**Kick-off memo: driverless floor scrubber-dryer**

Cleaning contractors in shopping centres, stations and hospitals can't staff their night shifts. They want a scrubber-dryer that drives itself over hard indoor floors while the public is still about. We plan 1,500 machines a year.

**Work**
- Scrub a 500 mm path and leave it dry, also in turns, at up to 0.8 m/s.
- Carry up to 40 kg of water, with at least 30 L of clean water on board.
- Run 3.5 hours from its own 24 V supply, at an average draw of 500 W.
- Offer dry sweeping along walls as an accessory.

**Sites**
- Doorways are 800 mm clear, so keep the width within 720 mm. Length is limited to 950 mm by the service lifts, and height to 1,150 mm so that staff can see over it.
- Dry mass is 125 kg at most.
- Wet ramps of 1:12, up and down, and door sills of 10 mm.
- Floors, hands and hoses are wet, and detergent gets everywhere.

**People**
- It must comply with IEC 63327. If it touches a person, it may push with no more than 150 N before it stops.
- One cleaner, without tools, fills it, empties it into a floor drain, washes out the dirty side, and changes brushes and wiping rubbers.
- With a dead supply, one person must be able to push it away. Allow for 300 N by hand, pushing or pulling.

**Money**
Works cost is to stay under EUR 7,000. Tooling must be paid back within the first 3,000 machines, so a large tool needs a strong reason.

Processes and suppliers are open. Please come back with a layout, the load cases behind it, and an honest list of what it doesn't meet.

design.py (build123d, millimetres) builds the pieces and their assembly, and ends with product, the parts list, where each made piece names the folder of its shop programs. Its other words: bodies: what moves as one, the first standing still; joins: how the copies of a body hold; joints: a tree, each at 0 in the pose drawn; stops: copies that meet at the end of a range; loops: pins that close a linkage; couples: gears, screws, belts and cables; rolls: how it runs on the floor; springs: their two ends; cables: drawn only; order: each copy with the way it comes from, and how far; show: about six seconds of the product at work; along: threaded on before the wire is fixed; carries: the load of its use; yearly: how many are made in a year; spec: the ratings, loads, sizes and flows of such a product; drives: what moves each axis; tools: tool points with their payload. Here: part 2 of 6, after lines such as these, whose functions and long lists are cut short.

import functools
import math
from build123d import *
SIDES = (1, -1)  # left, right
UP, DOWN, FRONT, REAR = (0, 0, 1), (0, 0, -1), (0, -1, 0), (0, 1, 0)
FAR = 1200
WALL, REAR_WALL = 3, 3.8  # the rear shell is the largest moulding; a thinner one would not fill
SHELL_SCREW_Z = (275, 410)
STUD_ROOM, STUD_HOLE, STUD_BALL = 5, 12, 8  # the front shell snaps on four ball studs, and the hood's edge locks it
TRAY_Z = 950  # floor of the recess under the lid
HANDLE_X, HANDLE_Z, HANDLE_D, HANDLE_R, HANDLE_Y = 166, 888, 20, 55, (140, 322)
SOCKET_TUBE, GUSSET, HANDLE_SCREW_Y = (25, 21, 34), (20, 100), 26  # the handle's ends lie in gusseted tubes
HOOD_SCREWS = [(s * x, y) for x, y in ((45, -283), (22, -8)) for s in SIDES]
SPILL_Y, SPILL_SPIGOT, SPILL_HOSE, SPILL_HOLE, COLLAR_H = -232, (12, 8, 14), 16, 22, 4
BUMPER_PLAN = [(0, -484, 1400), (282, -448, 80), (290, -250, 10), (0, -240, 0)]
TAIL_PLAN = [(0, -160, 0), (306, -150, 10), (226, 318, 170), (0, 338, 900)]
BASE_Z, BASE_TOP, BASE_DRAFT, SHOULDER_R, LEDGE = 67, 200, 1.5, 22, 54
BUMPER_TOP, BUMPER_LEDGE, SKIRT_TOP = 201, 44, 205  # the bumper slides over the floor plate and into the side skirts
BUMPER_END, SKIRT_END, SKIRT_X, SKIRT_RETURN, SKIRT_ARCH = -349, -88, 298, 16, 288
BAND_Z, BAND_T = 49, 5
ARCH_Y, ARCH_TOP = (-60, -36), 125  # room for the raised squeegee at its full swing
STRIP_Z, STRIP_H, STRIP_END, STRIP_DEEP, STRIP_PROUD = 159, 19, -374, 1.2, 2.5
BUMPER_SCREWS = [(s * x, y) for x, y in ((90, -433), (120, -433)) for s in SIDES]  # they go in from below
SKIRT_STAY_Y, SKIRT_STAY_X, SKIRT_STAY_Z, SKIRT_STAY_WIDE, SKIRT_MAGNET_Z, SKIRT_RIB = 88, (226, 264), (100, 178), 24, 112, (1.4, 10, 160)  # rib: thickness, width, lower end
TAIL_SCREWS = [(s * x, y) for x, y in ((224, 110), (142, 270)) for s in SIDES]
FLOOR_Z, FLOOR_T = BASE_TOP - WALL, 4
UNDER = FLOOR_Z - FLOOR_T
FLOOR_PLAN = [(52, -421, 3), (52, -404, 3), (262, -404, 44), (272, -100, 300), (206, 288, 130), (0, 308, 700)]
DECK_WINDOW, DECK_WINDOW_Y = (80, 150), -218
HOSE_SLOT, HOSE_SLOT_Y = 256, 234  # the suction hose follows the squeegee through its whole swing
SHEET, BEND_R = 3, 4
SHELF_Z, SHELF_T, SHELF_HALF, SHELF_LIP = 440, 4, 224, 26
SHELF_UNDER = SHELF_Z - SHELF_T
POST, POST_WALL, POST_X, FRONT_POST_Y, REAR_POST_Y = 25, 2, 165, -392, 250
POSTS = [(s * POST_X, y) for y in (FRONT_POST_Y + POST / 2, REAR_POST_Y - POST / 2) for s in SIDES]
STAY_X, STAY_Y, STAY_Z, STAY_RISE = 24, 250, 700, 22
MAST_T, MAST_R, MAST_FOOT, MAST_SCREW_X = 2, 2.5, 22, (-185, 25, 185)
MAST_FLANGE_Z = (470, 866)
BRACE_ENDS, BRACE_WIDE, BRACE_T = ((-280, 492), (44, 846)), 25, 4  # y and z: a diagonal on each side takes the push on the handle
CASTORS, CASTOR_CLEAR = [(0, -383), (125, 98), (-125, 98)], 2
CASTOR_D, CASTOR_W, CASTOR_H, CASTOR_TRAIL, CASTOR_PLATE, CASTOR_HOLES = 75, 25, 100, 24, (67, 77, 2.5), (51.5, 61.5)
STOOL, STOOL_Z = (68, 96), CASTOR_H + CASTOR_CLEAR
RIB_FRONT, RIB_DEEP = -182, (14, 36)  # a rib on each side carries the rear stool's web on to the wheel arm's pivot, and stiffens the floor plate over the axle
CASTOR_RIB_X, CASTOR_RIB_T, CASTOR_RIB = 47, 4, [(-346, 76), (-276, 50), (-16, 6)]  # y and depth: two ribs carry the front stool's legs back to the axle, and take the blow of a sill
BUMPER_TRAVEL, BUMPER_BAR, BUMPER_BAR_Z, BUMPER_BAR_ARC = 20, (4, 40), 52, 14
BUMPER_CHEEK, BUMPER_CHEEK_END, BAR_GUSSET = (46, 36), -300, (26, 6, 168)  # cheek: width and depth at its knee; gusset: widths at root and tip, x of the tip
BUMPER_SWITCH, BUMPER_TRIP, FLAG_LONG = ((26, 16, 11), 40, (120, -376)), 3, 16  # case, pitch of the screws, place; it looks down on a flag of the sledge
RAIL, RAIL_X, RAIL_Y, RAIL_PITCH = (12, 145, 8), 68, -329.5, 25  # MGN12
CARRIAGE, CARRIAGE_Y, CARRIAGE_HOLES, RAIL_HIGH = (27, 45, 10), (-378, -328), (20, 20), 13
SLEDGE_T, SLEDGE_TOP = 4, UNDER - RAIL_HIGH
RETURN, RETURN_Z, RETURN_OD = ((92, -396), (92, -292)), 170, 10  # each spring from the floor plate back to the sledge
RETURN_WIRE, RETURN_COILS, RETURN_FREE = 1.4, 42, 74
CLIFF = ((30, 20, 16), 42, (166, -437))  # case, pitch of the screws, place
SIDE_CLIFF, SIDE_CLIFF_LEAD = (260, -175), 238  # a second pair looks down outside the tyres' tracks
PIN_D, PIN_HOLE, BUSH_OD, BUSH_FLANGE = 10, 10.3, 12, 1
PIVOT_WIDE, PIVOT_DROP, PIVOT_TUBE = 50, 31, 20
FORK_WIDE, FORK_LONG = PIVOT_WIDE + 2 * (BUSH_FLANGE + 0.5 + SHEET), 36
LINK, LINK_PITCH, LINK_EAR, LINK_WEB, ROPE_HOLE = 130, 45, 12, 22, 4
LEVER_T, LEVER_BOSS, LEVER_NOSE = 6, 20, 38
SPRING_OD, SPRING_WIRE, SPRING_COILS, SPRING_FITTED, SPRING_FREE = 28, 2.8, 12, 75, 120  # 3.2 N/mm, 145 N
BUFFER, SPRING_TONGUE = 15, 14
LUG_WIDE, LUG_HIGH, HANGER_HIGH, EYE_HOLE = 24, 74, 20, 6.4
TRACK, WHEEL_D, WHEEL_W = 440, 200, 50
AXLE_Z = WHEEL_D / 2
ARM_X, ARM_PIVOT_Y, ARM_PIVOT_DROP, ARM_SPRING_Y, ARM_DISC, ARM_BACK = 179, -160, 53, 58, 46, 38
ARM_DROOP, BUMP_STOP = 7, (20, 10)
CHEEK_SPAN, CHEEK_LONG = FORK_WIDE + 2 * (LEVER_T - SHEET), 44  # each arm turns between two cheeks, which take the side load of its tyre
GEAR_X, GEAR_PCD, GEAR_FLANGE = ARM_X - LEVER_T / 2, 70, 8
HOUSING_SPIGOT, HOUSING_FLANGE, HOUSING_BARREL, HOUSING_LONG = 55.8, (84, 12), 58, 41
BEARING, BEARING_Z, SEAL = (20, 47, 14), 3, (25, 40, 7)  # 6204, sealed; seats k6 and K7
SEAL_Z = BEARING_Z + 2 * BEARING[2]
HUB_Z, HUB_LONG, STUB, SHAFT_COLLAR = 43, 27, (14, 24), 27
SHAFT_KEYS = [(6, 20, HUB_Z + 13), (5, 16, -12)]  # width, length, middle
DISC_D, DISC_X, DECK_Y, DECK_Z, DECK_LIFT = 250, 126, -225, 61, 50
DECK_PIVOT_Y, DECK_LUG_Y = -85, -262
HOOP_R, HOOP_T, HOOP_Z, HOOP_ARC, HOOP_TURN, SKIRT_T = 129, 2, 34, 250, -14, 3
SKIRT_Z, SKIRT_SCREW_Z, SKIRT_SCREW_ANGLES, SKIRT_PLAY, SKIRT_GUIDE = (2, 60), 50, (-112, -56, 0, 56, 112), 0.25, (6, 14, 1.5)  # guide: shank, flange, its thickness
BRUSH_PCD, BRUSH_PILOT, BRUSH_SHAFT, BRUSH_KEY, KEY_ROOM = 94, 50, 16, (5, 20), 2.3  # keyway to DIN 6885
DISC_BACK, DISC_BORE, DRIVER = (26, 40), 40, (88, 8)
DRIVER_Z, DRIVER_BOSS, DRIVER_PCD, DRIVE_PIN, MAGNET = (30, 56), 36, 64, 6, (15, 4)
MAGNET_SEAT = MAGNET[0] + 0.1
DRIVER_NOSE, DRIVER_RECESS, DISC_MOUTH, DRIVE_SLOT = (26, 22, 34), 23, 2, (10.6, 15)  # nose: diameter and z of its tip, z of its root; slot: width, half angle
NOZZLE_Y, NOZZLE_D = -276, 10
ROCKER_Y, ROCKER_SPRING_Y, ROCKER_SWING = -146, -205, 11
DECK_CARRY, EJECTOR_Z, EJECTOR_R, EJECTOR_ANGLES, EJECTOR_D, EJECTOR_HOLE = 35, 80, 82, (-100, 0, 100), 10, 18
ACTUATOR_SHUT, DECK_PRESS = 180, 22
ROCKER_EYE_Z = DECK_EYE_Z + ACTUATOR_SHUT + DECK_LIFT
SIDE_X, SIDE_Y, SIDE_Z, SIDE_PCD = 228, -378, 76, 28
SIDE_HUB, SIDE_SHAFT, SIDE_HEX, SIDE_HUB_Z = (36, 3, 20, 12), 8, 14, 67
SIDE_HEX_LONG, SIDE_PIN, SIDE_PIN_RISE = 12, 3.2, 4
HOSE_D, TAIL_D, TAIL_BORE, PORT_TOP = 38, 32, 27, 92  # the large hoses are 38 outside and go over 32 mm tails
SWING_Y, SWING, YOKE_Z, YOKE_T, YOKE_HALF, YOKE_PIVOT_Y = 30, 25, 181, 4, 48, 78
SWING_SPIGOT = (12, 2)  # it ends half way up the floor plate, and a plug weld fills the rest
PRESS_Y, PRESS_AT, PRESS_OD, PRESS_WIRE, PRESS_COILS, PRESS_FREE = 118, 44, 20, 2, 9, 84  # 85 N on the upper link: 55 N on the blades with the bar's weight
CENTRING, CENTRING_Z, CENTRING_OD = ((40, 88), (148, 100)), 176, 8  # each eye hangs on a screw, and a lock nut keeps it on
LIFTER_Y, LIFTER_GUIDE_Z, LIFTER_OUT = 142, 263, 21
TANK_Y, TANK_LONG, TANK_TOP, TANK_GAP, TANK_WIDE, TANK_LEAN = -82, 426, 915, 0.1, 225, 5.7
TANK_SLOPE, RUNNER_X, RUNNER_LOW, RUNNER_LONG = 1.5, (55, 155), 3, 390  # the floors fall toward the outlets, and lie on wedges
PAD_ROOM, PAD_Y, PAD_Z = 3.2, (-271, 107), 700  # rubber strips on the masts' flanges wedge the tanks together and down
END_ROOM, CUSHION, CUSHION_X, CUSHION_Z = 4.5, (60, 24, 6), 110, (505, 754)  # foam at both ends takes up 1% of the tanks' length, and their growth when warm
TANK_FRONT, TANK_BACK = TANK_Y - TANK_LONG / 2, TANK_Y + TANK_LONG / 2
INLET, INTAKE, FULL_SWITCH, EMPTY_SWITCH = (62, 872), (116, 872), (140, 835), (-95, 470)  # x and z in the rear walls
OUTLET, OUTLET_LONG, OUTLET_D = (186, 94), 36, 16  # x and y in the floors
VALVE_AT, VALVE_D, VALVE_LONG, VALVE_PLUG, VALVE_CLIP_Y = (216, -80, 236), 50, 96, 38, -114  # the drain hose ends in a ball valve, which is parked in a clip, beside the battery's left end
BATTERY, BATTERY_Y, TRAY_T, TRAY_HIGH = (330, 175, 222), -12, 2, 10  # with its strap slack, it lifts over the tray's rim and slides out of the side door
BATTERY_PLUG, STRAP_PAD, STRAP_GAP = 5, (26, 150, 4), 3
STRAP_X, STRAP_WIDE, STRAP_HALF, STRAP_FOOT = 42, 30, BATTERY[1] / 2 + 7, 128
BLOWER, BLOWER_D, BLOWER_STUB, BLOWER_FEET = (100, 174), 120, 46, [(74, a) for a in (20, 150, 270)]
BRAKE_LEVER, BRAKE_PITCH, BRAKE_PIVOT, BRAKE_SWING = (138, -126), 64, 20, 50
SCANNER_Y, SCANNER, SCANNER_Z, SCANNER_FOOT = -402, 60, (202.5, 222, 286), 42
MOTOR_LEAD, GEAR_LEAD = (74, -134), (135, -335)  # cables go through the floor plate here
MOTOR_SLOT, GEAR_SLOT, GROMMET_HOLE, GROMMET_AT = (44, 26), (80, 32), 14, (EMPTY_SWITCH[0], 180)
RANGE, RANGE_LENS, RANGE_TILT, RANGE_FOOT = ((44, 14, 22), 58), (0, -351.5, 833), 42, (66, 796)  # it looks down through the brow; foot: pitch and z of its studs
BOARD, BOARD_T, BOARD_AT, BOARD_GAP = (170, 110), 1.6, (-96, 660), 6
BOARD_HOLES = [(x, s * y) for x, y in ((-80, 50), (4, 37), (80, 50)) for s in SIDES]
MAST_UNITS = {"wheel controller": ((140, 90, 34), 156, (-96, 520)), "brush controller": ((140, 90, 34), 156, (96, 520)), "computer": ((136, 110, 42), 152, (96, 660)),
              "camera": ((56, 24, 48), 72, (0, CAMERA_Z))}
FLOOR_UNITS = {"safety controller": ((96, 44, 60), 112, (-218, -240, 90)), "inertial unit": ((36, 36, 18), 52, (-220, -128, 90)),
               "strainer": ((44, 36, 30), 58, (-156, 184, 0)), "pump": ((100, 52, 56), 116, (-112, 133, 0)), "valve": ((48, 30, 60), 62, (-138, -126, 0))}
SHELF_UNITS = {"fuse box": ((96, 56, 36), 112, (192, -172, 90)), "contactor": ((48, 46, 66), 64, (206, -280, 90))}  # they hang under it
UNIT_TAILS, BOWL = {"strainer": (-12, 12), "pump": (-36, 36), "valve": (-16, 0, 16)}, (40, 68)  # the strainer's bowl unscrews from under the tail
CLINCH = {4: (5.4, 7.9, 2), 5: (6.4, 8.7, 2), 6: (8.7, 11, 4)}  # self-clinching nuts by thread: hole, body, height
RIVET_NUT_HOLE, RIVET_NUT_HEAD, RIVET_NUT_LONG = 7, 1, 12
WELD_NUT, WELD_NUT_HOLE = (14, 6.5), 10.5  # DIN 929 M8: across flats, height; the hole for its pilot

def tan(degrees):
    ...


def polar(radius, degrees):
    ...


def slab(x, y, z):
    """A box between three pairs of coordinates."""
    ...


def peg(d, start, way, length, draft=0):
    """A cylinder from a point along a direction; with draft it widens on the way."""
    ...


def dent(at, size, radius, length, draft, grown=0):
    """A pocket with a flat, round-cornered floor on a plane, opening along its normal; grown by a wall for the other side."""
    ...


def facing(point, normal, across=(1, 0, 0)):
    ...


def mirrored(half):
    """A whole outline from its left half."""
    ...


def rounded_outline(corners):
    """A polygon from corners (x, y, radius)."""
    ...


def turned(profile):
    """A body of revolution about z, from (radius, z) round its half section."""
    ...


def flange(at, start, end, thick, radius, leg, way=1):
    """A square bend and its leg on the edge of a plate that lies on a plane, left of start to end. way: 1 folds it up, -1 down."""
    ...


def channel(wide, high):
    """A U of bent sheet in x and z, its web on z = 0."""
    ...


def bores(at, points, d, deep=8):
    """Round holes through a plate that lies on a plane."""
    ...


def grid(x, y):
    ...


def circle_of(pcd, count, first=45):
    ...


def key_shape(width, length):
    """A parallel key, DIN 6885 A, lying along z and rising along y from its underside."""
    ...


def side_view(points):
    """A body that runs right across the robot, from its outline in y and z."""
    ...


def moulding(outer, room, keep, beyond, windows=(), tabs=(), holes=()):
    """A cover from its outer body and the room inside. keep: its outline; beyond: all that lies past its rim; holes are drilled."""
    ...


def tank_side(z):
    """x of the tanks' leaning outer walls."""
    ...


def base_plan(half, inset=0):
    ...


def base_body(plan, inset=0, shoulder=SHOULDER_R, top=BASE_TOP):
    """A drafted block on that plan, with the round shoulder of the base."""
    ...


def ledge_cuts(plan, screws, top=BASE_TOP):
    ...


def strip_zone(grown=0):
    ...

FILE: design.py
def make_light_strip():
    with BuildPart() as strip:
        add(base_body(base_plan(BUMPER_PLAN, -STRIP_PROUD), shoulder=0))
        add(strip_zone(), mode=Mode.INTERSECT)
        add(base_body(base_plan(BUMPER_PLAN, STRIP_DEEP), shoulder=0), mode=Mode.SUBTRACT)
    return strip.part


def make_safety_edge():
    with BuildPart() as edge:
        add(base_body(base_plan(BUMPER_PLAN, -BAND_T), shoulder=0))
        add(slab((-FAR, FAR), (-FAR, BUMPER_END - BUMPER_TRAVEL), (BAND_Z, BASE_Z)), mode=Mode.INTERSECT)
        add(base_body(base_plan(BUMPER_PLAN), shoulder=0), mode=Mode.SUBTRACT)
    return edge.part


SKIRT_Y, SKIRT_LONG = (BUMPER_END + SKIRT_END) / 2, SKIRT_END - BUMPER_END - 6
RUB = (SKIRT_LONG - 2 * SKIRT_RETURN + 4, BASE_Z - BAND_Z, BAND_T - 1)


def skirt_wall(z):
    """x of the inside of a side skirt."""
    return SKIRT_X + 0.5 - WALL - z * tan(BASE_DRAFT) * SKIRT_TOP / (SKIRT_TOP - WALL)


@functools.cache
def side_skirt_form():
    """About its own middle, so that one mould serves both sides."""
    (thick, wide, low), ribs = SKIRT_RIB, []
    for y in (s * (SKIRT_STAY_Y + SKIRT_STAY_WIDE / 2 + thick) for s in SIDES):  # each rib stands on the floor plate, and reaches down beside a stay
        ribs.append(dent(Plane((SKIRT_X - LEDGE / 2, y, FLOOR_Z)), (LEDGE - 8, thick + 0.4), 0.5, 6, 0.6).fuse(dent(Plane((skirt_wall(low), y, low)), (2 * wide, thick), 0.5, SKIRT_TOP - low, 0.6)))

    def block(inset):
        with BuildPart() as body:
            with BuildSketch(Plane.XY.offset(BAND_Z - 10)):
                RectangleRounded(2 * (SKIRT_X - inset), SKIRT_LONG - 2 * inset, SKIRT_RETURN - 4 - inset)
            extrude(amount=SKIRT_TOP - inset - BAND_Z + 10)
            draft(body.faces().filter_by(lambda f: abs(f.normal_at().Z) < 0.5), Plane.XY.offset(BASE_Z), 0.7)
            with BuildSketch(Plane.XZ) as section:
                Polygon((0, 0), (SKIRT_X + 0.5 - inset, 0), (SKIRT_X + 0.5 - inset - SKIRT_TOP * tan(BASE_DRAFT), SKIRT_TOP - inset), (0, SKIRT_TOP - inset), align=None)
                fillet(section.vertices().group_by(Axis.Y)[-1].sort_by(Axis.X)[-1], SHOULDER_R - inset)
            extrude(amount=SKIRT_LONG, both=True, mode=Mode.INTERSECT)
        return body.part

    with BuildPart() as beyond:  # the ends are arched, so that the bumper can slide in
        with BuildSketch(Plane.XZ):
            top = SKIRT_TOP - WALL
            add(rounded_outline([(-FAR, -100, 0), (FAR, -100, 0), (FAR, BAND_Z, 0), (SKIRT_ARCH, BAND_Z, 0), (SKIRT_ARCH - (top - BAND_Z) * tan(BASE_DRAFT), top, SHOULDER_R), (-FAR, top, 0)]))
        extrude(amount=FAR, both=True)
        add(ribs, mode=Mode.SUBTRACT)
    return dict(outer=block(0), room=block(WALL).cut(*ribs), keep=slab((SKIRT_X - LEDGE, FAR), (-FAR, FAR), (0, FAR)), beyond=beyond.part)


def make_side_skirt():
    return moulding(**side_skirt_form())


def make_skirt_stay():
    """An angle, welded end on under the floor plate; its flange faces the skirt's magnet. x runs outward and y upward."""
    low, high = [(skirt_wall(z) - MAGNET[1] - MAST_T - MAST_R, z) for z in SKIRT_STAY_Z]
    with BuildPart() as stay:
        with BuildSketch():
            Polygon((low[0] - 8, low[1]), low, high, *[(x, UNDER) for x in SKIRT_STAY_X[::-1]], align=None)
        extrude(amount=MAST_T)
        add(flange(Plane.XY, low, high, MAST_T, MAST_R, SKIRT_STAY_WIDE - MAST_T - MAST_R))
    return stay.part


@functools.cache
def tail_cover_form():
    wheels = [dent(Plane((s * 210, -26, FLOOR_Z - 2)), (82, 160), 8, 8, 1) for s in SIDES]
    posts = [dent(Plane((x, y - 10, FLOOR_Z - 2)), (POST + 6, POST + 26), 5, 8, 1) for x, y in POSTS[2:]]
    hose = [dent(Plane((0, 250, FLOOR_Z - 2)), size, 20, 8, 1) for size in ((130, 112), (HOSE_SLOT, 74))]
    return dict(outer=base_body(base_plan(TAIL_PLAN)), room=base_body(base_plan(TAIL_PLAN, WALL), WALL),
                keep=side_view([(SKIRT_END - 2, 0), (600, 0), (600, 250), (SKIRT_END + 1, 250)]),
                beyond=side_view([(-600, -100), (600, -100), (600, ARCH_TOP), (ARCH_Y[1], ARCH_TOP), (ARCH_Y[0], BASE_Z), (-600, BASE_Z)]),
                windows=[*ledge_cuts(base_plan(TAIL_PLAN, LEDGE), TAIL_SCREWS), *wheels, *posts, *hose])


def make_tail_cover():
    return moulding(**tail_cover_form())


def make_rubbing_strip():
    with BuildPart() as strip:
        with BuildSketch():
            RectangleRounded(*RUB[:2], 2)
        extrude(amount=RUB[2])
    return strip.part


def make_handle():
    """A bent bar, about the middle of its two ends."""
    reach = HANDLE_Y[1] - HANDLE_Y[0]
    with BuildPart() as handle:
        with BuildLine() as path:
            FilletPolyline((HANDLE_X, 0), (HANDLE_X, reach), (-HANDLE_X, reach), (-HANDLE_X, 0), radius=HANDLE_R)
        with BuildSketch(Plane((HANDLE_X, 0, 0), z_dir=(0, 1, 0))):
            Circle(HANDLE_D / 2)
        sweep(path=path.line)
        add([peg(6, (s * HANDLE_X, HANDLE_SCREW_Y, -HANDLE_D), UP, 2 * HANDLE_D) for s in SIDES], mode=Mode.SUBTRACT)
    return handle.part


# ---------------------------------------------------------------- frame
def unit_screws(pitch, x, y, turn=0):
    return [(x + dx, y + dy) for dx, dy in circle_of(pitch, 2, turn)]


STRAP_SCREWS = [(STRAP_X, BATTERY_Y + s * (STRAP_FOOT - 12)) for s in SIDES]
TRAY_SCREWS = [(x, BATTERY_Y + y) for x, y in grid(84, 120)]
BRAKE_SCREWS = unit_screws(BRAKE_PITCH, *BRAKE_LEVER)
RAIL_HOLES = [(0, (k - 2.5) * RAIL_PITCH) for k in range(6)]
RAIL_SCREWS = [(s * RAIL_X, RAIL_Y + y) for s in SIDES for _, y in RAIL_HOLES]
VALVE_CLIP = (VALVE_AT[0], VALVE_CLIP_Y)
SWITCH_SCREWS = [p for s in SIDES for p in unit_screws(BUMPER_SWITCH[1], s * BUMPER_SWITCH[2][0], BUMPER_SWITCH[2][1])]
SIDE_CLIFF_SCREWS = [p for s in SIDES for p in unit_screws(CLIFF[1], s * SIDE_CLIFF[0], SIDE_CLIFF[1], 90)]
CLIFF_GROMMETS = [(s * SIDE_CLIFF_LEAD, SIDE_CLIFF[1]) for s in SIDES]
EJECTORS = [(s * (DISC_X + x), DECK_Y + y) for s in SIDES for x, y in (polar(EJECTOR_R, a) for a in EJECTOR_ANGLES)]
SCANNER_SCREWS = [(s * 20, SCANNER_Y + SCANNER / 2 + SCANNER_FOOT - 10) for s in SIDES]
BLOWER_MOUNTS = [(BLOWER[0] + dx, BLOWER[1] + dy) for dx, dy in (polar(*foot) for foot in BLOWER_FEET)]
FLOOR_UNIT_SCREWS = [p for _, pitch, at in FLOOR_UNITS.values() for p in unit_screws(pitch, *at)]
SHELF_UNIT_SCREWS = [p for _, pitch, at in SHELF_UNITS.values() for p in unit_screws(pitch, *at)]
MAST_UNIT_SCREWS = [p for _, pitch, at in MAST_UNITS.values() for p in unit_screws(pitch, *at)] + unit_screws(RANGE_FOOT[0], 0, RANGE_FOOT[1])
BOARD_SCREWS = [(BOARD_AT[0] + x, BOARD_AT[1] + z) for x, z in BOARD_HOLES]
MAST_FRONT, MAST_BACK = TANK_FRONT - END_ROOM, TANK_BACK + END_ROOM
MAST_SCREWS = [(x, y + s * (MAST_T + MAST_R + MAST_FOOT / 2 + 2)) for y, s in ((MAST_FRONT, -1), (MAST_BACK, 1)) for x in MAST_SCREW_X]
# Tapped holes of the floor plate, by thread
FLOOR_TAPS = {3: RAIL_SCREWS,
              4: [*FLOOR_UNIT_SCREWS, *TRAY_SCREWS, *BRAKE_SCREWS, VALVE_CLIP, *BLOWER_MOUNTS, *((s * CENTRING[1][0], CENTRING[1][1]) for s in SIDES), *TAIL_SCREWS, *STRAP_SCREWS, *SCANNER_SCREWS,
                  *SWITCH_SCREWS, *SIDE_CLIFF_SCREWS],
              6: [(s * x, y) for x, y in ((ARM_X, ARM_SPRING_Y), RETURN[0]) for s in SIDES]}


def make_floor_plate():
    with BuildPart() as plate:
        with BuildSketch():
            add(rounded_outline(mirrored(FLOOR_PLAN)))
            with Locations(*[(s * (TRACK / 2 + 18), 0) for s in SIDES]):  # wheels
                RectangleRounded(100, 132, 12, mode=Mode.SUBTRACT)
            with Locations(*[(s * DISC_X, DECK_Y - 7) for s in SIDES]):  # brush motors and their hoses
                RectangleRounded(88, 110, 40, mode=Mode.SUBTRACT)
            with Locations((0, DECK_WINDOW_Y)):  # deck links and actuator
                RectangleRounded(*DECK_WINDOW, 12, mode=Mode.SUBTRACT)
            with Locations((0, HOSE_SLOT_Y + 50)):
                RectangleRounded(HOSE_SLOT, 100, 20, mode=Mode.SUBTRACT)
            with Locations(*[(s * 104, -18) for s in SIDES]):  # drains the battery bay and saves weight
                RectangleRounded(90, 90, 16, mode=Mode.SUBTRACT)
            with Locations(*[(s * GEAR_LEAD[0], GEAR_LEAD[1]) for s in SIDES]):  # cables to the running gear
                SlotOverall(*GEAR_SLOT, mode=Mode.SUBTRACT)
            with Locations(*[(s * MOTOR_LEAD[0], MOTOR_LEAD[1]) for s in SIDES]):
                SlotOverall(*MOTOR_SLOT, rotation=90, mode=Mode.SUBTRACT)
            with Locations(*CLIFF_GROMMETS):
                Circle(GROMMET_HOLE / 2, mode=Mode.SUBTRACT)
            for at, d in ((BLOWER, BLOWER_STUB + 6), (FLOOR_UNITS["strainer"][2][:2], BOWL[0] + 2), ((0, SWING_Y), SWING_SPIGOT[0] + 0.2), ((0, LIFTER_Y), 40)):
                with Locations(at):
                    Circle(d / 2, mode=Mode.SUBTRACT)
        extrude(amount=FLOOR_T)
        for thread, points in FLOOR_TAPS.items():
            add(bores(Plane.XY, points, thread), mode=Mode.SUBTRACT)
    return plate.part


def make_castor_stool():
    with BuildPart() as stool:
        extrude(channel(STOOL[1], UNDER - STOOL_Z), amount=STOOL[0] / 2, both=True)
        add(bores(Plane.XY, grid(*CASTOR_HOLES[::-1]), WELD_NUT_HOLE), mode=Mode.SUBTRACT)
    return stool.part


def make_stool_web():
    """It closes one end of the stool, so that the legs cannot sway."""
    with BuildPart() as web:
        with BuildSketch():
            add(rounded_outline(mirrored([(STOOL[1] / 2, 0, BEND_R + SHEET), (STOOL[1] / 2, UNDER - STOOL_Z, 0)])))
        extrude(amount=SHEET)
    return web.part


def make_floor_rib():
    """It hangs from its top edge, and is deepest at the stool."""
    long = CASTORS[1][1] - STOOL[1] / 2 - RIB_FRONT
    with BuildPart() as rib:
        with BuildSketch():
            add(rounded_outline([(0, 0, 0), (0, -RIB_DEEP[0], 6), (long, -RIB_DEEP[1], 0), (long, 0, 0)]))
        extrude(amount=SHEET)
    return rib.part


def make_castor_rib():
    """It hangs from its top edge, behind a leg of the front stool, and clears the raised deck."""
    root, knee, end = [(y, -deep) for y, deep in CASTOR_RIB]
    with BuildPart() as rib:
        with BuildSketch():
            add(rounded_outline([(root[0], 0, 0), (*root, 0), (*knee, 60), (*end, 4), (end[0], 0, 0)]))
        extrude(amount=CASTOR_RIB_T)
    return rib.part


def make_castor_shim():
    with BuildPart() as shim:
        with BuildSketch():
            RectangleRounded(*CASTOR_PLATE[:2], 6)
            with Locations(*grid(*CASTOR_HOLES)):
                Circle(4.5, mode=Mode.SUBTRACT)
        extrude(amount=CASTOR_CLEAR)
    return shim.part


STOOL_Y = (CASTORS[0][1] - STOOL[0] / 2, CASTORS[0][1] + STOOL[0] / 2 + SHEET)  # the ends of the front stool
CARRIAGES = [(s * RAIL_X, y) for s in SIDES for y in CARRIAGE_Y]
CARRIAGE_SCREWS = [(x + dx, y + dy) for x, y in CARRIAGES for dx, dy in grid(*CARRIAGE_HOLES)]
CLIFF_SCREWS = [p for s in SIDES for p in unit_screws(CLIFF[1], s * CLIFF[2][0], CLIFF[2][1])]
SLEDGE_TAPS = {4: CLIFF_SCREWS, 6: [(s * RETURN[1][0], RETURN[1][1]) for s in SIDES]}


def make_sledge():
    """A fork that carries the bumper on four carriages. Its throat meets the front stool at the end of the stroke; at rest, a hook on each prong lies behind an ejector pin."""
    inner, outer, throat = STOOL[1] / 2 + 4, RETURN[1][0] - 7, STOOL_Y[0] - BUMPER_TRAVEL
    flag_x, flag_y = BUMPER_SWITCH[2][0] + 8, BUMPER_SWITCH[2][1] - BUMPER_TRIP
    hook_x, hook_y, end = EJECTORS[0][0] + 5, EJECTORS[0][1] + EJECTOR_D / 2, RETURN[1][1] + 8
    half = [(100, -462, 0), (194, -448, 8), (194, -425, 6), (outer, -425, 8), (outer, flag_y, 3), (flag_x, flag_y, 2), (flag_x, flag_y + FLAG_LONG, 2), (outer, flag_y + FLAG_LONG, 3),
            (outer, hook_y, 6), (hook_x, hook_y, 2), (hook_x, end, 8), (inner, end, 6), (inner, throat, 3)]
    with BuildPart() as sledge:
        with BuildSketch():
            add(rounded_outline(mirrored(half)))
        extrude(amount=SLEDGE_T)
        for d, points in ((3.4, CARRIAGE_SCREWS), (5.5, BUMPER_SCREWS), *SLEDGE_TAPS.items()):
            add(bores(Plane.XY, points, d), mode=Mode.SUBTRACT)
    return sledge.part


# The bumper's front is an arc about this y; the bar lies against its inside.
BUMPER_CENTRE = BUMPER_PLAN[0][1] + BUMPER_PLAN[0][2] / math.cos(math.atan2(BUMPER_PLAN[1][1] - BUMPER_PLAN[0][1], BUMPER_PLAN[1][0]))
BUMPER_BAR_R = BUMPER_PLAN[0][2] - WALL - 0.7 - BUMPER_BAR[0]


def make_bumper_bar():
    """It backs the safety edge, and takes a blow to the two cheeks."""
    return rolled(BUMPER_BAR_R, BUMPER_BAR[0], 0, BUMPER_BAR[1], BUMPER_BAR_ARC)


def behind_bar(x):
    return BUMPER_CENTRE - math.sqrt(BUMPER_BAR_R**2 - x**2)


def make_bumper_cheek():
    """A knee, welded edge on under a prong of the sledge: it carries a blow from the bar to the carriages. x runs to the rear and y upward."""
    (wide, deep), front, top = BUMPER_CHEEK, behind_bar(RAIL_X + SLEDGE_T / 2), SLEDGE_TOP - SLEDGE_T
    with BuildPart() as cheek:
        with BuildSketch():
            add(rounded_outline([(front, BUMPER_BAR_Z, 0), (front + BAR_GUSSET[0], BUMPER_BAR_Z, 8), (front + wide, top - deep, 24), (BUMPER_CHEEK_END, top - 12, 6), (BUMPER_CHEEK_END, top, 0),
                                 (front + 4, top, 0), (front, BUMPER_BAR_Z + BUMPER_BAR[1], 0)]))
        extrude(amount=SLEDGE_T)
    return cheek.part


def make_bar_gusset():
    """It lies flat behind the end of the bar, which stands out beyond the cheek."""
    (root, tip, end), start = BAR_GUSSET, RAIL_X + SLEDGE_T / 2
    with BuildPart() as gusset:
        with BuildSketch():
            Polygon((start, behind_bar(0)), (end, behind_bar(0)), (end, behind_bar(end) + tip), (start, behind_bar(start) + root), align=None)
            with Locations((0, BUMPER_CENTRE)):
                Circle(BUMPER_BAR_R, mode=Mode.INTERSECT)
        extrude(amount=SLEDGE_T)
    return gusset.part


RETURN_FITTED = math.dist(*RETURN) - 6


def make_return_spring():
    return tube(RETURN_OD, RETURN_OD - 2 * RETURN_WIRE, RETURN_FITTED, 0)


EJECTOR_LONG = UNDER - EJECTOR_Z


def make_ejector_pin():
    return peg(EJECTOR_D, (0, 0, 0), UP, EJECTOR_LONG)


def fork(pins):
    """A U that carries pins across its legs, at these heights over its web."""
    with BuildPart() as bracket:
        extrude(channel(FORK_WIDE, pins[-1] + FORK_LONG), amount=FORK_LONG / 2, both=True)
        with BuildSketch(Plane.YZ):
            SlotOverall(2 * pins[-1] + FORK_LONG, FORK_LONG, rotation=90)
            with Locations(*[(0, z) for z in pins]):
                Circle(PIN_HOLE / 2, mode=Mode.SUBTRACT)
        extrude(amount=FORK_WIDE, both=True, mode=Mode.INTERSECT)
    return bracket.part


def make_pivot_fork():
    return fork([PIVOT_DROP])


def make_arm_cheek():
    """About its pin; its top edge is welded under the floor plate."""
    with BuildPart() as cheek:
        with BuildSketch():
            add(rounded_outline(mirrored([(FORK_LONG / 2, -FORK_LONG / 2, 14), (CHEEK_LONG / 2, ARM_PIVOT_DROP, 0)])))
            Circle(PIN_HOLE / 2, mode=Mode.SUBTRACT)
        extrude(amount=LEVER_T)
    return cheek.part


def make_link_bracket():
    return fork([PIVOT_DROP, PIVOT_DROP + LINK_PITCH])


def make_link():
    """A channel with an ear at each corner; its pins lie along x, at y = 0 and y = LINK."""
    with BuildPart() as link:
        extrude(channel(PIVOT_WIDE, LINK_WEB + LINK_EAR).moved(Pos(0, LINK / 2, -LINK_WEB)), amount=LINK, both=True)
        with BuildSketch(Plane.YZ):
            with Locations((LINK / 2, 0)):
                SlotCenterToCenter(LINK, 2 * LINK_EAR - 1)
                Rectangle(LINK - 2 * LINK_WEB, LINK_WEB + 1, align=(Align.CENTER, Align.MAX))
            with Locations((0, 0), (LINK, 0)):
                Circle(BUSH_OD / 2, mode=Mode.SUBTRACT)
        extrude(amount=PIVOT_WIDE, both=True, mode=Mode.INTERSECT)
        add(bores(Plane.XY.offset(-LINK_WEB), [(0, LINK / 2)], ROPE_HOLE) + bores(Plane.XY.offset(-LINK_WEB), [(0, PRESS_AT)], 6), mode=Mode.SUBTRACT)
    return link.part


def lug(high):
    with BuildPart() as tab:
        with BuildSketch():
            add(rounded_outline([(-LUG_WIDE / 2, -high, 0), (LUG_WIDE / 2, -high, 0), (9, 9, 8), (-9, 9, 8)]))
            Circle(EYE_HOLE / 2, mode=Mode.SUBTRACT)
        extrude(amount=LEVER_T)
    return tab.part


def make_lift_lug():
    return lug(LUG_HIGH)


def make_hanger_lug():
    return lug(HANGER_HIGH)


POST_LONG = SHELF_UNDER - FLOOR_Z


def post(hole):
    with BuildPart() as tube:
        with BuildSketch():
            RectangleRounded(POST, POST, POST_WALL + 1)
            RectangleRounded(POST - 2 * POST_WALL, POST - 2 * POST_WALL, 1, mode=Mode.SUBTRACT)
        extrude(amount=POST_LONG)
        add([peg(hole, (0, POST / 2, z - FLOOR_Z), FRONT, POST_WALL) for z in SHELL_SCREW_Z], mode=Mode.SUBTRACT)
    return tube.part


def make_front_post():
    return post(STUD_HOLE)


def make_rear_post():
    return post(RIVET_NUT_HOLE)


def make_side_brush_bracket():
    """The foot carries the gearmotor; the leg, at -x, is welded under the floor plate."""
    with BuildPart() as bracket:
        with BuildSketch():
            add(rounded_outline([(-26, -22, 0), (22, -22, 12), (22, 22, 12), (-26, 22, 0)]))
            Circle(11.15, mode=Mode.SUBTRACT)
        extrude(amount=SHEET)
        add(flange(Plane.XY, (-26, 22), (-26, -22), SHEET, BEND_R, UNDER - SIDE_Z - BEND_R))
        add(bores(Plane.XY, circle_of(SIDE_PCD, 4), 3.2), mode=Mode.SUBTRACT)
    return bracket.part


def make_actuator_guide():
    """The eye steadies the squeegee actuator's tube; the leg is welded on the floor plate."""
    with BuildPart() as guide:
        with BuildSketch():
            add(rounded_outline([(-20, -34, 0), (20, -34, 0), (26, 26, 22), (-26, 26, 22)]))
            Circle(18.3, mode=Mode.SUBTRACT)
        extrude(amount=SHEET)
        add(flange(Plane.XY, (-20, -34), (20, -34), SHEET, BEND_R, LIFTER_GUIDE_Z - FLOOR_Z - BEND_R, -1))
    return guide.part


SCANNER_HOLES = [(s * 20, SCANNER_Z[2] - 18) for s in SIDES]


def make_scanner_bracket():
    """The foot lies on the floor plate; the face that carries the scanner is y = 0."""
    start = SHEET + BEND_R
    with BuildPart() as bracket:
        with BuildSketch():
            add(rounded_outline([(-SCANNER / 2, start, 0), (SCANNER / 2, start, 0), (SCANNER / 2, SCANNER_FOOT, 5), (-SCANNER / 2, SCANNER_FOOT, 5)]))
        extrude(amount=SHEET)
        add(flange(Plane.XY, (-SCANNER / 2, start), (SCANNER / 2, start), SHEET, BEND_R, SCANNER_Z[2] - FLOOR_Z - start))
        add(bores(Plane.XY, [(x, y - SCANNER_Y - SCANNER / 2) for x, y in SCANNER_SCREWS], 4.5), mode=Mode.SUBTRACT)
        add(bores(Plane.XZ, [(x, z - FLOOR_Z) for x, z in SCANNER_HOLES], 4.5), mode=Mode.SUBTRACT)
    return bracket.part


def range_seat():
    """The face of the bracket that carries the range sensor."""
    return facing(RANGE_LENS, (0, -1, -tan(RANGE_TILT))).offset(-RANGE[0][2])


def make_range_bracket():
    """A strip with one bend: its foot lies on the front mast, and its leg leans forward."""
    seat, y = range_seat(), MAST_FRONT - MAST_T - SHEET
    knee = seat.origin.Z - (y - seat.origin.Y) / tan(RANGE_TILT)
    tip, back = seat.from_local_coords((0, 10)), seat.from_local_coords((0, 10, -SHEET))
    with BuildPart() as bracket:
        with BuildSketch(Plane.YZ):
            low, outer_knee = RANGE_FOOT[1] - 9, knee + SHEET * tan(RANGE_TILT / 2)
            add(rounded_outline([(y, low, 0), (y + SHEET, low, 0), (y + SHEET, outer_knee, BEND_R + SHEET), (back.Y, back.Z, 0), (tip.Y, tip.Z, 0), (y, knee, BEND_R)]))
        extrude(amount=RANGE_FOOT[0] / 2 + 8, both=True)
        add(bores(FRONT_MAST_FACE, MAST_UNIT_SCREWS[-2:], 4.5) + bores(seat, unit_screws(RANGE[1], 0, 0), 4), mode=Mode.SUBTRACT)
    return bracket.part


SHELF_TAPS = {4: [(0, ROCKER_SPRING_Y), *MAST_SCREWS, *SHELF_UNIT_SCREWS]}


def make_shelf():
    """Its lips stand up beside the tanks, so that the battery can pass under it."""
    front, back, end = MAST_FRONT - 32, MAST_BACK - 18, POST_X + 18
    with BuildPart() as shelf:
        with BuildSketch():
            add(rounded_outline(mirrored([(end, FRONT_POST_Y - 2, 8), (SHELF_HALF, front - 10, 0), (SHELF_HALF, back + 10, 0), (end, REAR_POST_Y - 1, 8)])))
            with Locations((0, -360)):  # the harness climbs here
                RectangleRounded(280, 46, 14, mode=Mode.SUBTRACT)
            with Locations((108, 186)):  # the hose to the vacuum motor
                RectangleRounded(64, 56, 22, mode=Mode.SUBTRACT)
            with Locations((14, 250)):  # the hose from the squeegee
                RectangleRounded(100, 92, 24, mode=Mode.SUBTRACT)
            for at, d in ((OUTLET, TAIL_D + 18), ((-OUTLET[0], OUTLET[1]), OUTLET_D + 18), ((0, SPILL_Y), SPILL_HOLE), (GROMMET_AT, GROMMET_HOLE)):
                with Locations(at):
                    Circle(d / 2, mode=Mode.SUBTRACT)
        extrude(amount=SHELF_T)
        add(flange(Plane.XY, (SHELF_HALF, front), (SHELF_HALF, back), SHELF_T, BEND_R, SHELF_LIP - BEND_R))
        add(flange(Plane.XY, (-SHELF_HALF, back), (-SHELF_HALF, front), SHELF_T, BEND_R, SHELF_LIP - BEND_R))
        add(bores(Plane.XY, POSTS, 9), mode=Mode.SUBTRACT)
        for thread, points in SHELF_TAPS.items():
            add(bores(Plane.XY, points, thread), mode=Mode.SUBTRACT)
    return shelf.part


def tank_floor(y):
    """z of the tanks' undersides."""
    return SHELF_Z + RUNNER_LOW + (TANK_Y + RUNNER_LONG / 2 - y) * tan(TANK_SLOPE)


def make_tank_runner():
    """A wedge, welded on edge on the shelf."""
    half = RUNNER_LONG / 2
    with BuildPart() as runner:
        with BuildSketch():
            Polygon((-half, 0), (half, 0), (half, RUNNER_LOW), (-half, tank_floor(TANK_Y - half) - SHELF_Z), align=None)
        extrude(amount=SHEET)
    return runner.part


def mast_edge(z):
    """x at which a mast's plate ends and its flange begins to wrap the tank."""
    return tank_side(z) + PAD_ROOM - MAST_R / math.cos(math.radians(TANK_LEAN))


MAST_LOW, MAST_HIGH = SHELF_Z + MAST_T + MAST_R, TRAY_Z - WALL - MAST_T - MAST_R
FRONT_MAST_FACE = Plane.XZ.offset(-MAST_FRONT)
REAR_MAST_FACE = Plane((0, MAST_BACK + MAST_T, 0), (1, 0, 0), (0, -1, 0))
SOCKET_Z = HANDLE_Z + (SOCKET_TUBE[1] - HANDLE_D) / 2  # the screw draws the handle down onto the tube's floor


def on_flange(side, y, z):
    """A place on the outside of the masts' leaning flanges."""
    seat = facing((side * (tank_side(z) + PAD_ROOM), y, z), (side, 0, tan(TANK_LEAN)), REAR)
    return seat.offset(MAST_T)


def brace_holes(end):
    return [hole for s in SIDES for hole in bores(on_flange(s, *BRACE_ENDS[end]), [(0, 0)], CLINCH[5][0])]


def make_brace():
    pitch = (on_flange(1, *BRACE_ENDS[1]).origin - on_flange(1, *BRACE_ENDS[0]).origin).length
    with BuildPart() as brace:
        with BuildSketch():
            with Locations((pitch / 2, 0)):
                SlotCenterToCenter(pitch, BRACE_WIDE)
            with Locations((0, 0)):
                Circle(5.5 / 2, mode=Mode.SUBTRACT)
            with Locations((pitch, 0)):  # a slot takes up the masts' tolerance
                SlotOverall(8.5, 5.5, mode=Mode.SUBTRACT)
        extrude(amount=BRACE_T)
    return brace.part


def mast_folds(at, tank, flange_deep, tab_half, tab_deep):
    """Foot, side flanges and top tab of a mast; tank: the way in which the tanks lie from its plate."""
    z0, z1 = MAST_FLANGE_Z
    return [flange(at, (-200, MAST_LOW), (200, MAST_LOW), MAST_T, MAST_R, MAST_FOOT, -tank),
            flange(at, (mast_edge(z0), z0), (mast_edge(z1), z1), MAST_T, MAST_R, flange_deep, tank),
            flange(at, (-mast_edge(z1), z1), (-mast_edge(z0), z0), MAST_T, MAST_R, flange_deep, tank),
            flange(at, (tab_half, MAST_HIGH), (-tab_half, MAST_HIGH), MAST_T, MAST_R, tab_deep, tank)]


def mast_flanks():
    z0, z1 = MAST_FLANGE_Z
    return [(200, MAST_LOW, 0), (200, MAST_LOW + 6, 0), (mast_edge(z0) - 6, z0 - 2, 0), (mast_edge(z0), z0, 0), (mast_edge(z1), z1, 0), (mast_edge(z1) - 6, z1 + 1, 0)]


def make_front_mast():
    """A closed wall between the tanks and the electronics."""
    with BuildPart() as mast:
        with BuildSketch(FRONT_MAST_FACE):
            add(rounded_outline(mirrored([*mast_flanks(), (60, MAST_HIGH - 12, 0), (60, MAST_HIGH, 0)])))
        extrude(amount=MAST_T)
        add(mast_folds(FRONT_MAST_FACE, -1, 44, 60, 26))
        add(bores(FRONT_MAST_FACE, MAST_UNIT_SCREWS, 4) + bores(FRONT_MAST_FACE, BOARD_SCREWS, 4.2), mode=Mode.SUBTRACT)
        add(bores(Plane.XY.offset(SHELF_Z), MAST_SCREWS[:3], 5) + bores(Plane.XY.offset(MAST_HIGH), HOOD_SCREWS[:2], CLINCH[4][0]) + brace_holes(0), mode=Mode.SUBTRACT)
    return mast.part

def make_rear_mast():
    inner, outer, top = HANDLE_X - 9, HANDLE_X + 13, SOCKET_Z + 15
    with BuildPart() as mast:
        with BuildSketch(REAR_MAST_FACE):
            add(rounded_outline(mirrored([*mast_flanks()[:-1], (outer, MAST_FLANGE_Z[1] + 1, 0), (outer, top, 0), (inner, top, 0), (inner, 770, 10), (36, 770, 10), (36, MAST_HIGH, 0)])))
            with Locations(*[(s * 114, 630) for s in SIDES]):
                RectangleRounded(128, 216, 8, mode=Mode.SUBTRACT)
            with Locations(EMPTY_SWITCH):
                Circle(17, mode=Mode.SUBTRACT)
        extrude(amount=MAST_T)
        add(mast_folds(REAR_MAST_FACE, 1, 122, 36, MAST_BACK - MAST_R - HOOD_SCREWS[2][1] + 9))
        add(bores(Plane.XY.offset(SHELF_Z), MAST_SCREWS[3:], 5) + bores(Plane.XY.offset(MAST_HIGH), HOOD_SCREWS[2:], CLINCH[4][0]), mode=Mode.SUBTRACT)
        add(brace_holes(1), mode=Mode.SUBTRACT)
    return mast.part


SOCKET_HOLE = HANDLE_Y[0] + HANDLE_SCREW_Y - MAST_BACK - MAST_T


def make_handle_socket():
    """A tube, welded end on to the rear mast; the screw comes in from +y."""
    with BuildPart() as socket:
        add(tube(*SOCKET_TUBE, 0))
        add(peg(6.6, (0, 0, SOCKET_HOLE), REAR, SOCKET_TUBE[0]), mode=Mode.SUBTRACT)
    return socket.part


def make_gusset():
    long, high = GUSSET
    with BuildPart() as gusset:
        with BuildSketch():
            Polygon((0, 0), (0, -high), (8, -high), (long, -10), (long, 0), align=None)
        extrude(amount=LEVER_T)
    return gusset.part


def make_shell_stay():
    """An angle, welded on the rear mast, that steadies the top of the rear shell."""
    reach = STAY_Y - MAST_BACK - MAST_T - SHEET - BEND_R
    with BuildPart() as stay:
        with BuildSketch():
            Rectangle(2 * STAY_X + 30, reach, align=(Align.CENTER, Align.MIN))
        extrude(amount=SHEET)
        add(flange(Plane.XY, (STAY_X + 15, reach), (-STAY_X - 15, reach), SHEET, BEND_R, 30))
        add(bores(Plane.XZ.offset(-reach - SHEET - BEND_R), [(s * STAY_X, STAY_RISE) for s in SIDES], RIVET_NUT_HOLE), mode=Mode.SUBTRACT)
    return stay.part


def battery_tray(inset):
    """The tray stands upright, its underside on z = 0: this is its outside, or the room inside it."""
    with BuildPart() as tray:
        add(dent(Plane.XY, (BATTERY[0] + 8, BATTERY[1] + 8), 12, TRAY_HIGH + 10, 4, -inset))
        fillet(tray.edges().group_by(Axis.Z)[0], 4.5 - inset)
    return tray.part


def make_battery_tray():
    with BuildPart() as tray:
        add(battery_tray(0))
        split(bisect_by=Plane.XY.offset(TRAY_HIGH), keep=Keep.BOTTOM)
        add([battery_tray(TRAY_T), *bores(Plane.XY, [(x, y - BATTERY_Y) for x, y in TRAY_SCREWS], 4.5)], mode=Mode.SUBTRACT)
    return tray.part


STRAP_DROP = TRAY_T + BATTERY[2] + STRAP_GAP


def make_strap_pad():
    with BuildPart() as pad:
        with BuildSketch():
            RectangleRounded(*STRAP_PAD[:2], 2)
        extrude(amount=STRAP_PAD[2])
    return pad.part


def make_battery_strap():
    """A hat of strip over the battery; its top lies on z = 0."""
    half, drop = STRAP_HALF, STRAP_DROP
    foot = Plane((0, 0, -drop))
    with BuildPart() as strap:
        with BuildSketch():
            Rectangle(STRAP_WIDE, 2 * (half - MAST_R))
        extrude(amount=MAST_T)
        for s in SIDES:
            ends = [(s * STRAP_WIDE / 2, s * (half - MAST_R)), (-s * STRAP_WIDE / 2, s * (half - MAST_R))]
            add(flange(Plane.XY, *ends, MAST_T, MAST_R, drop - 2 * MAST_R - MAST_T, -1))
            add(flange(foot, *[(-x, s * (half + MAST_T + MAST_R)) for x, _ in ends], MAST_T, MAST_R, 1))
            add(slab((-STRAP_WIDE / 2, STRAP_WIDE / 2), (s * (half + MAST_T + MAST_R), s * STRAP_FOOT), (-drop, MAST_T - drop)))
        add(bores(foot, [(0, y - BATTERY_Y) for _, y in STRAP_SCREWS], 5), mode=Mode.SUBTRACT)
    return strap.part


# ---------------------------------------------------------------- sprung levers and traction
def stop_height(reach, meets, swing):
    """Height over a lever's pivot of the corner, at that reach, that comes up to a face after the swing."""
    return (meets - reach * math.sin(math.radians(swing))) / math.cos(math.radians(swing))


def spring_seat(x, drop, buffer, swing):
    """Shoulders and tongue for the coil spring, from right to left; the tongue meets the rubber buffer after the swing."""
    seat, top = drop - SPRING_FITTED, stop_height(abs(x) + SPRING_TONGUE / 2, drop - buffer, swing)
    return [(x + 17, seat, 0), (x + SPRING_TONGUE / 2, seat, 0), (x + SPRING_TONGUE / 2, top, 0), (x - SPRING_TONGUE / 2, top, 0), (x - SPRING_TONGUE / 2, seat, 0), (x - 17, seat, 0)]


ARM_AXLE = (-ARM_PIVOT_Y, AXLE_Z - UNDER + ARM_PIVOT_DROP)


def make_wheel_arm():
    """About its pivot: the axle lies toward +x, and the nose ends the droop against the floor plate."""
    x, y = ARM_AXLE
    nose = stop_height(LEVER_NOSE, ARM_PIVOT_DROP, ARM_DROOP)
    with BuildPart() as arm:
        with BuildSketch():
            add(rounded_outline([(-LEVER_NOSE, nose, 0), (-LEVER_NOSE, 4, 8), (-10, -LEVER_BOSS, 16), (70, -LEVER_BOSS, 30), (x - 26, y - 38, 0), (x + 30, y - 30, 0), (x + 75, y + 4, 6),
                                 *spring_seat(ARM_SPRING_Y - ARM_PIVOT_Y, ARM_PIVOT_DROP, BUMP_STOP[1], 0), (x + 20, ARM_BACK, 20), (-24, ARM_BACK, 0), (-28, nose, 0)]))
            with Locations(ARM_AXLE):
                Circle(ARM_DISC)
                Circle(HOUSING_SPIGOT / 2 + 0.1, mode=Mode.SUBTRACT)
                with Locations(*circle_of(GEAR_PCD, 4)):
                    Circle(5.5 / 2, mode=Mode.SUBTRACT)
            Circle(PIVOT_TUBE / 2 + 0.1, mode=Mode.SUBTRACT)
        extrude(amount=LEVER_T)
    return arm.part


def make_rocker():
    """It carries the deck actuator, and gives way against its spring when the brushes press on the floor."""
    x, y = DECK_LUG_Y - ROCKER_Y, ROCKER_EYE_Z - SHELF_UNDER + PIVOT_DROP
    with BuildPart() as rocker:
        with BuildSketch():
            add(rounded_outline([(LEVER_NOSE, 4, 8), (LEVER_NOSE, PIVOT_DROP, 0), (28, PIVOT_DROP, 0), (24, LEVER_BOSS + 2, 0), (-18, LEVER_BOSS, 16), (-36, PIVOT_DROP - SPRING_FITTED, 4),
                                 *spring_seat(ROCKER_SPRING_Y - ROCKER_Y, PIVOT_DROP, BUFFER, ROCKER_SWING), (x + 16, y + 10, 8), (x - 9, y + 10, 8), (x - 9, y - 9, 8),
                                 (x + 26, y - 9, 0), (x + 46, y - 24, 16), (-14, y - 24, 16)]))
            Circle(PIVOT_TUBE / 2 + 0.1, mode=Mode.SUBTRACT)
            with Locations((x, y)):
                Circle(EYE_HOLE / 2, mode=Mode.SUBTRACT)
        extrude(amount=LEVER_T)
    return rocker.part


def tube(outside, bore, long, lead=0.5):
    with BuildPart() as sleeve:
        with BuildSketch():
            Circle(outside / 2)
            Circle(bore / 2, mode=Mode.SUBTRACT)
        extrude(amount=long)
        if lead:
            chamfer(sleeve.edges().filter_by(GeomType.CIRCLE), lead)
    return sleeve.part


def make_pivot_tube():
    return tube(PIVOT_TUBE, BUSH_OD, PIVOT_WIDE)


def make_lever_spring():
    return tube(SPRING_OD, SPRING_OD - 2 * SPRING_WIRE, SPRING_FITTED, 0)


def make_bearing_housing():
    shoulder, seal_end = LEVER_T + HOUSING_FLANGE[1], SEAL_Z + SEAL[2] + 0.5
    with BuildPart() as housing:
        add(turned([(BEARING[1] / 2 + 0.5, 0), (HOUSING_SPIGOT / 2 - 0.5, 0), (HOUSING_SPIGOT / 2, 0.5), (HOUSING_SPIGOT / 2, LEVER_T), (HOUSING_FLANGE[0] / 2, LEVER_T),
                    (HOUSING_FLANGE[0] / 2, shoulder), (HOUSING_BARREL / 2, shoulder), (HOUSING_BARREL / 2, HOUSING_LONG - 1), (HOUSING_BARREL / 2 - 1, HOUSING_LONG),
                    (15, HOUSING_LONG), (15, seal_end), (SEAL[1] / 2, seal_end), (SEAL[1] / 2, SEAL_Z + 0.5), (SEAL[1] / 2 + 0.5, SEAL_Z), (BEARING[1] / 2, SEAL_Z), (BEARING[1] / 2, 0.5)]))
        add(bores(Plane.XY.offset(LEVER_T), circle_of(GEAR_PCD, 4), 5, 14), mode=Mode.SUBTRACT)
    return housing.part


SHAFT_END, SHAFT_TAP = HUB_Z + HUB_LONG - 1, (8, 6.8, 16, 21)  # thread, tap drill, thread depth, hole depth


def key_seat(index):
    """Underside of a key in the wheel shaft: DIN 6885 sinks it 0.6 of its height."""
    width, _, z = SHAFT_KEYS[index]
    return Pos(0, (BEARING[0], STUB[0])[index] / 2 - width / 2 - 0.5, z)


def blind_tap(end, thread, drill, deep, hole):
    """(radius, z) of a tapped hole in the upper end of a shaft, down to the drill's point."""
    return [(thread / 2, end), (thread / 2, end - deep), (drill / 2, end - deep), (drill / 2, end - hole), (0, end - hole - 0.3 * drill)]


def make_wheel_shaft():
    r, stub = BEARING[0] / 2, STUB[0] / 2 - 0.01
    with BuildPart() as shaft:
        add(turned([(0, -STUB[1]), (stub - 0.8, -STUB[1]), (stub, 0.8 - STUB[1]), (stub, 0.5), (SHAFT_COLLAR / 2, 0.5), (SHAFT_COLLAR / 2, BEARING_Z), (r, BEARING_Z),
                    (r, SHAFT_END - 1), (r - 1, SHAFT_END), *blind_tap(SHAFT_END, *SHAFT_TAP)]))
        add([key_shape(width, long).moved(key_seat(k)) for k, (width, long, _) in enumerate(SHAFT_KEYS)], mode=Mode.SUBTRACT)
    return shaft.part


def make_seal_sleeve():
    return tube(SEAL[0], BEARING[0] + 0.05, HUB_Z - SEAL_Z, 0.4)


# ---------------------------------------------------------------- scrub deck
DECK_R = HOOP_R + HOOP_T
SKIRT_SLOT = (DECK_PRESS + SKIRT_GUIDE[0], SKIRT_GUIDE[0] + 2 * SKIRT_PLAY)


def make_deck_plate():
    with BuildPart() as plate:
        with BuildSketch():
            with Locations(*[(s * DISC_X, 0) for s in SIDES]):
                Circle(DECK_R)
            with Locations((0, -18)):
                Rectangle(DISC_X, 128)
            with Locations((0, 92)):  # the lower link dips in here when the deck is up
                RectangleRounded(PIVOT_WIDE + 12, 100, 8, mode=Mode.SUBTRACT)
            with Locations(*[(s * DISC_X, 0) for s in SIDES]):
                Circle(BRUSH_PILOT / 2 + 0.15, mode=Mode.SUBTRACT)
            with Locations(*[(s * DISC_X, NOZZLE_Y - DECK_Y) for s in SIDES]):
                Circle(NOZZLE_D / 2, mode=Mode.SUBTRACT)
            with Locations(*[(x, y - DECK_Y) for x, y in EJECTORS]):
                Circle(EJECTOR_HOLE / 2, mode=Mode.SUBTRACT)
        extrude(amount=SHEET)
        add(bores(Plane.XY, [(s * DISC_X + x, y) for s in SIDES for x, y in circle_of(BRUSH_PCD, 4)], CLINCH[6][0]), mode=Mode.SUBTRACT)
    return plate.part


def rolled(radius, thick, z0, z1, arc):
    """A strip rolled about z, its middle toward +x."""
    with BuildPart() as band:
        with BuildSketch(Plane.XZ.rotated((0, 0, -arc / 2))):
            with Locations((radius, z0)):
                Rectangle(thick, z1 - z0, align=Align.MIN)
        revolve(axis=Axis.Z, revolution_arc=arc)
    return band.part


def round_hoop(z):
    """The planes of the skirt's screws, on the inside of the hoop."""
    return [facing((*polar(HOOP_R, a), z), (*polar(1, a), 0), UP) for a in SKIRT_SCREW_ANGLES]


def make_deck_hoop():
    with BuildPart() as hoop:
        add(rolled(HOOP_R, HOOP_T, HOOP_Z, DECK_Z - SHEET, HOOP_ARC))
        add([hole for at in round_hoop(SKIRT_SCREW_Z) for hole in bores(at, [(0, 0)], 4.5)], mode=Mode.SUBTRACT)
    return hoop.part


def make_splash_skirt():
    with BuildPart() as skirt:
        add(rolled(DECK_R + SKIRT_PLAY, SKIRT_T, *SKIRT_Z, HOOP_ARC))
        with BuildSketch(*round_hoop(SKIRT_SCREW_Z - DECK_PRESS / 2)):
            SlotOverall(*SKIRT_SLOT)
        extrude(amount=HOOP_T + 2 * SKIRT_T, mode=Mode.SUBTRACT)
    return skirt.part


def make_brush_driver():
    """Keyed on the gearmotor's shaft: the heads of three cap screws turn the disc, three magnets hold it up."""
    (low, high), face, bore = DRIVER_Z, DISC_BACK[1], BRUSH_SHAFT / 2
    spigot, (nose, tip, root) = DISC_BORE / 2 - 0.2, DRIVER_NOSE
    with BuildPart() as driver:
        add(turned([(bore + 0.5, low), (DRIVER_RECESS / 2, low), (DRIVER_RECESS / 2, tip + 0.3), (DRIVER_RECESS / 2 + 0.3, tip), (nose / 2, tip), (spigot, root), (spigot, face), (DRIVER[0] / 2, face),
                    (DRIVER[0] / 2, face + DRIVER[1]), (DRIVER_BOSS / 2, face + DRIVER[1]), (DRIVER_BOSS / 2, high), (bore + 0.5, high), (bore, high - 0.5), (bore, low + 0.5)]))
        add(slab((0, bore + KEY_ROOM), (-BRUSH_KEY[0] / 2, BRUSH_KEY[0] / 2), DRIVER_Z), mode=Mode.SUBTRACT)
        add(bores(Plane.XY.offset(face), circle_of(DRIVER_PCD, 3, 0), DRIVE_PIN, 10), mode=Mode.SUBTRACT)
        add([peg(MAGNET_SEAT, (x, y, face), (0, 0, 1), MAGNET[1]) for x, y in circle_of(DRIVER_PCD, 3, 60)], mode=Mode.SUBTRACT)
    return driver.part


def make_side_brush_hub():
    """From its top face downward: a collar with a set screw, the hair guard, and the hexagon that takes the bristle star and its lock pin."""
    guard, guard_t, collar, collar_h = SIDE_HUB
    with BuildPart() as hub:
        add(turned([(SIDE_SHAFT / 2 + 0.5, 0), (collar / 2, 0), (collar / 2, -collar_h), (guard / 2, -collar_h), (guard / 2, -collar_h - guard_t), (SIDE_SHAFT / 2, -collar_h - guard_t), (SIDE_SHAFT / 2, -0.5)]))
        with BuildSketch(Plane.XY.offset(-collar_h - guard_t)):
            RegularPolygon(SIDE_HEX / 2, 6, major_radius=False)
            Circle(SIDE_SHAFT / 2, mode=Mode.SUBTRACT)
        extrude(amount=-SIDE_HEX_LONG)
        add(peg(4, (0, 0, -collar_h / 2), (1, 0, 0), collar), mode=Mode.SUBTRACT)
        add(peg(SIDE_PIN, (0, SIDE_HEX, SIDE_PIN_RISE - collar_h - guard_t - SIDE_HEX_LONG), FRONT, 2 * SIDE_HEX), mode=Mode.SUBTRACT)
    return hub.part
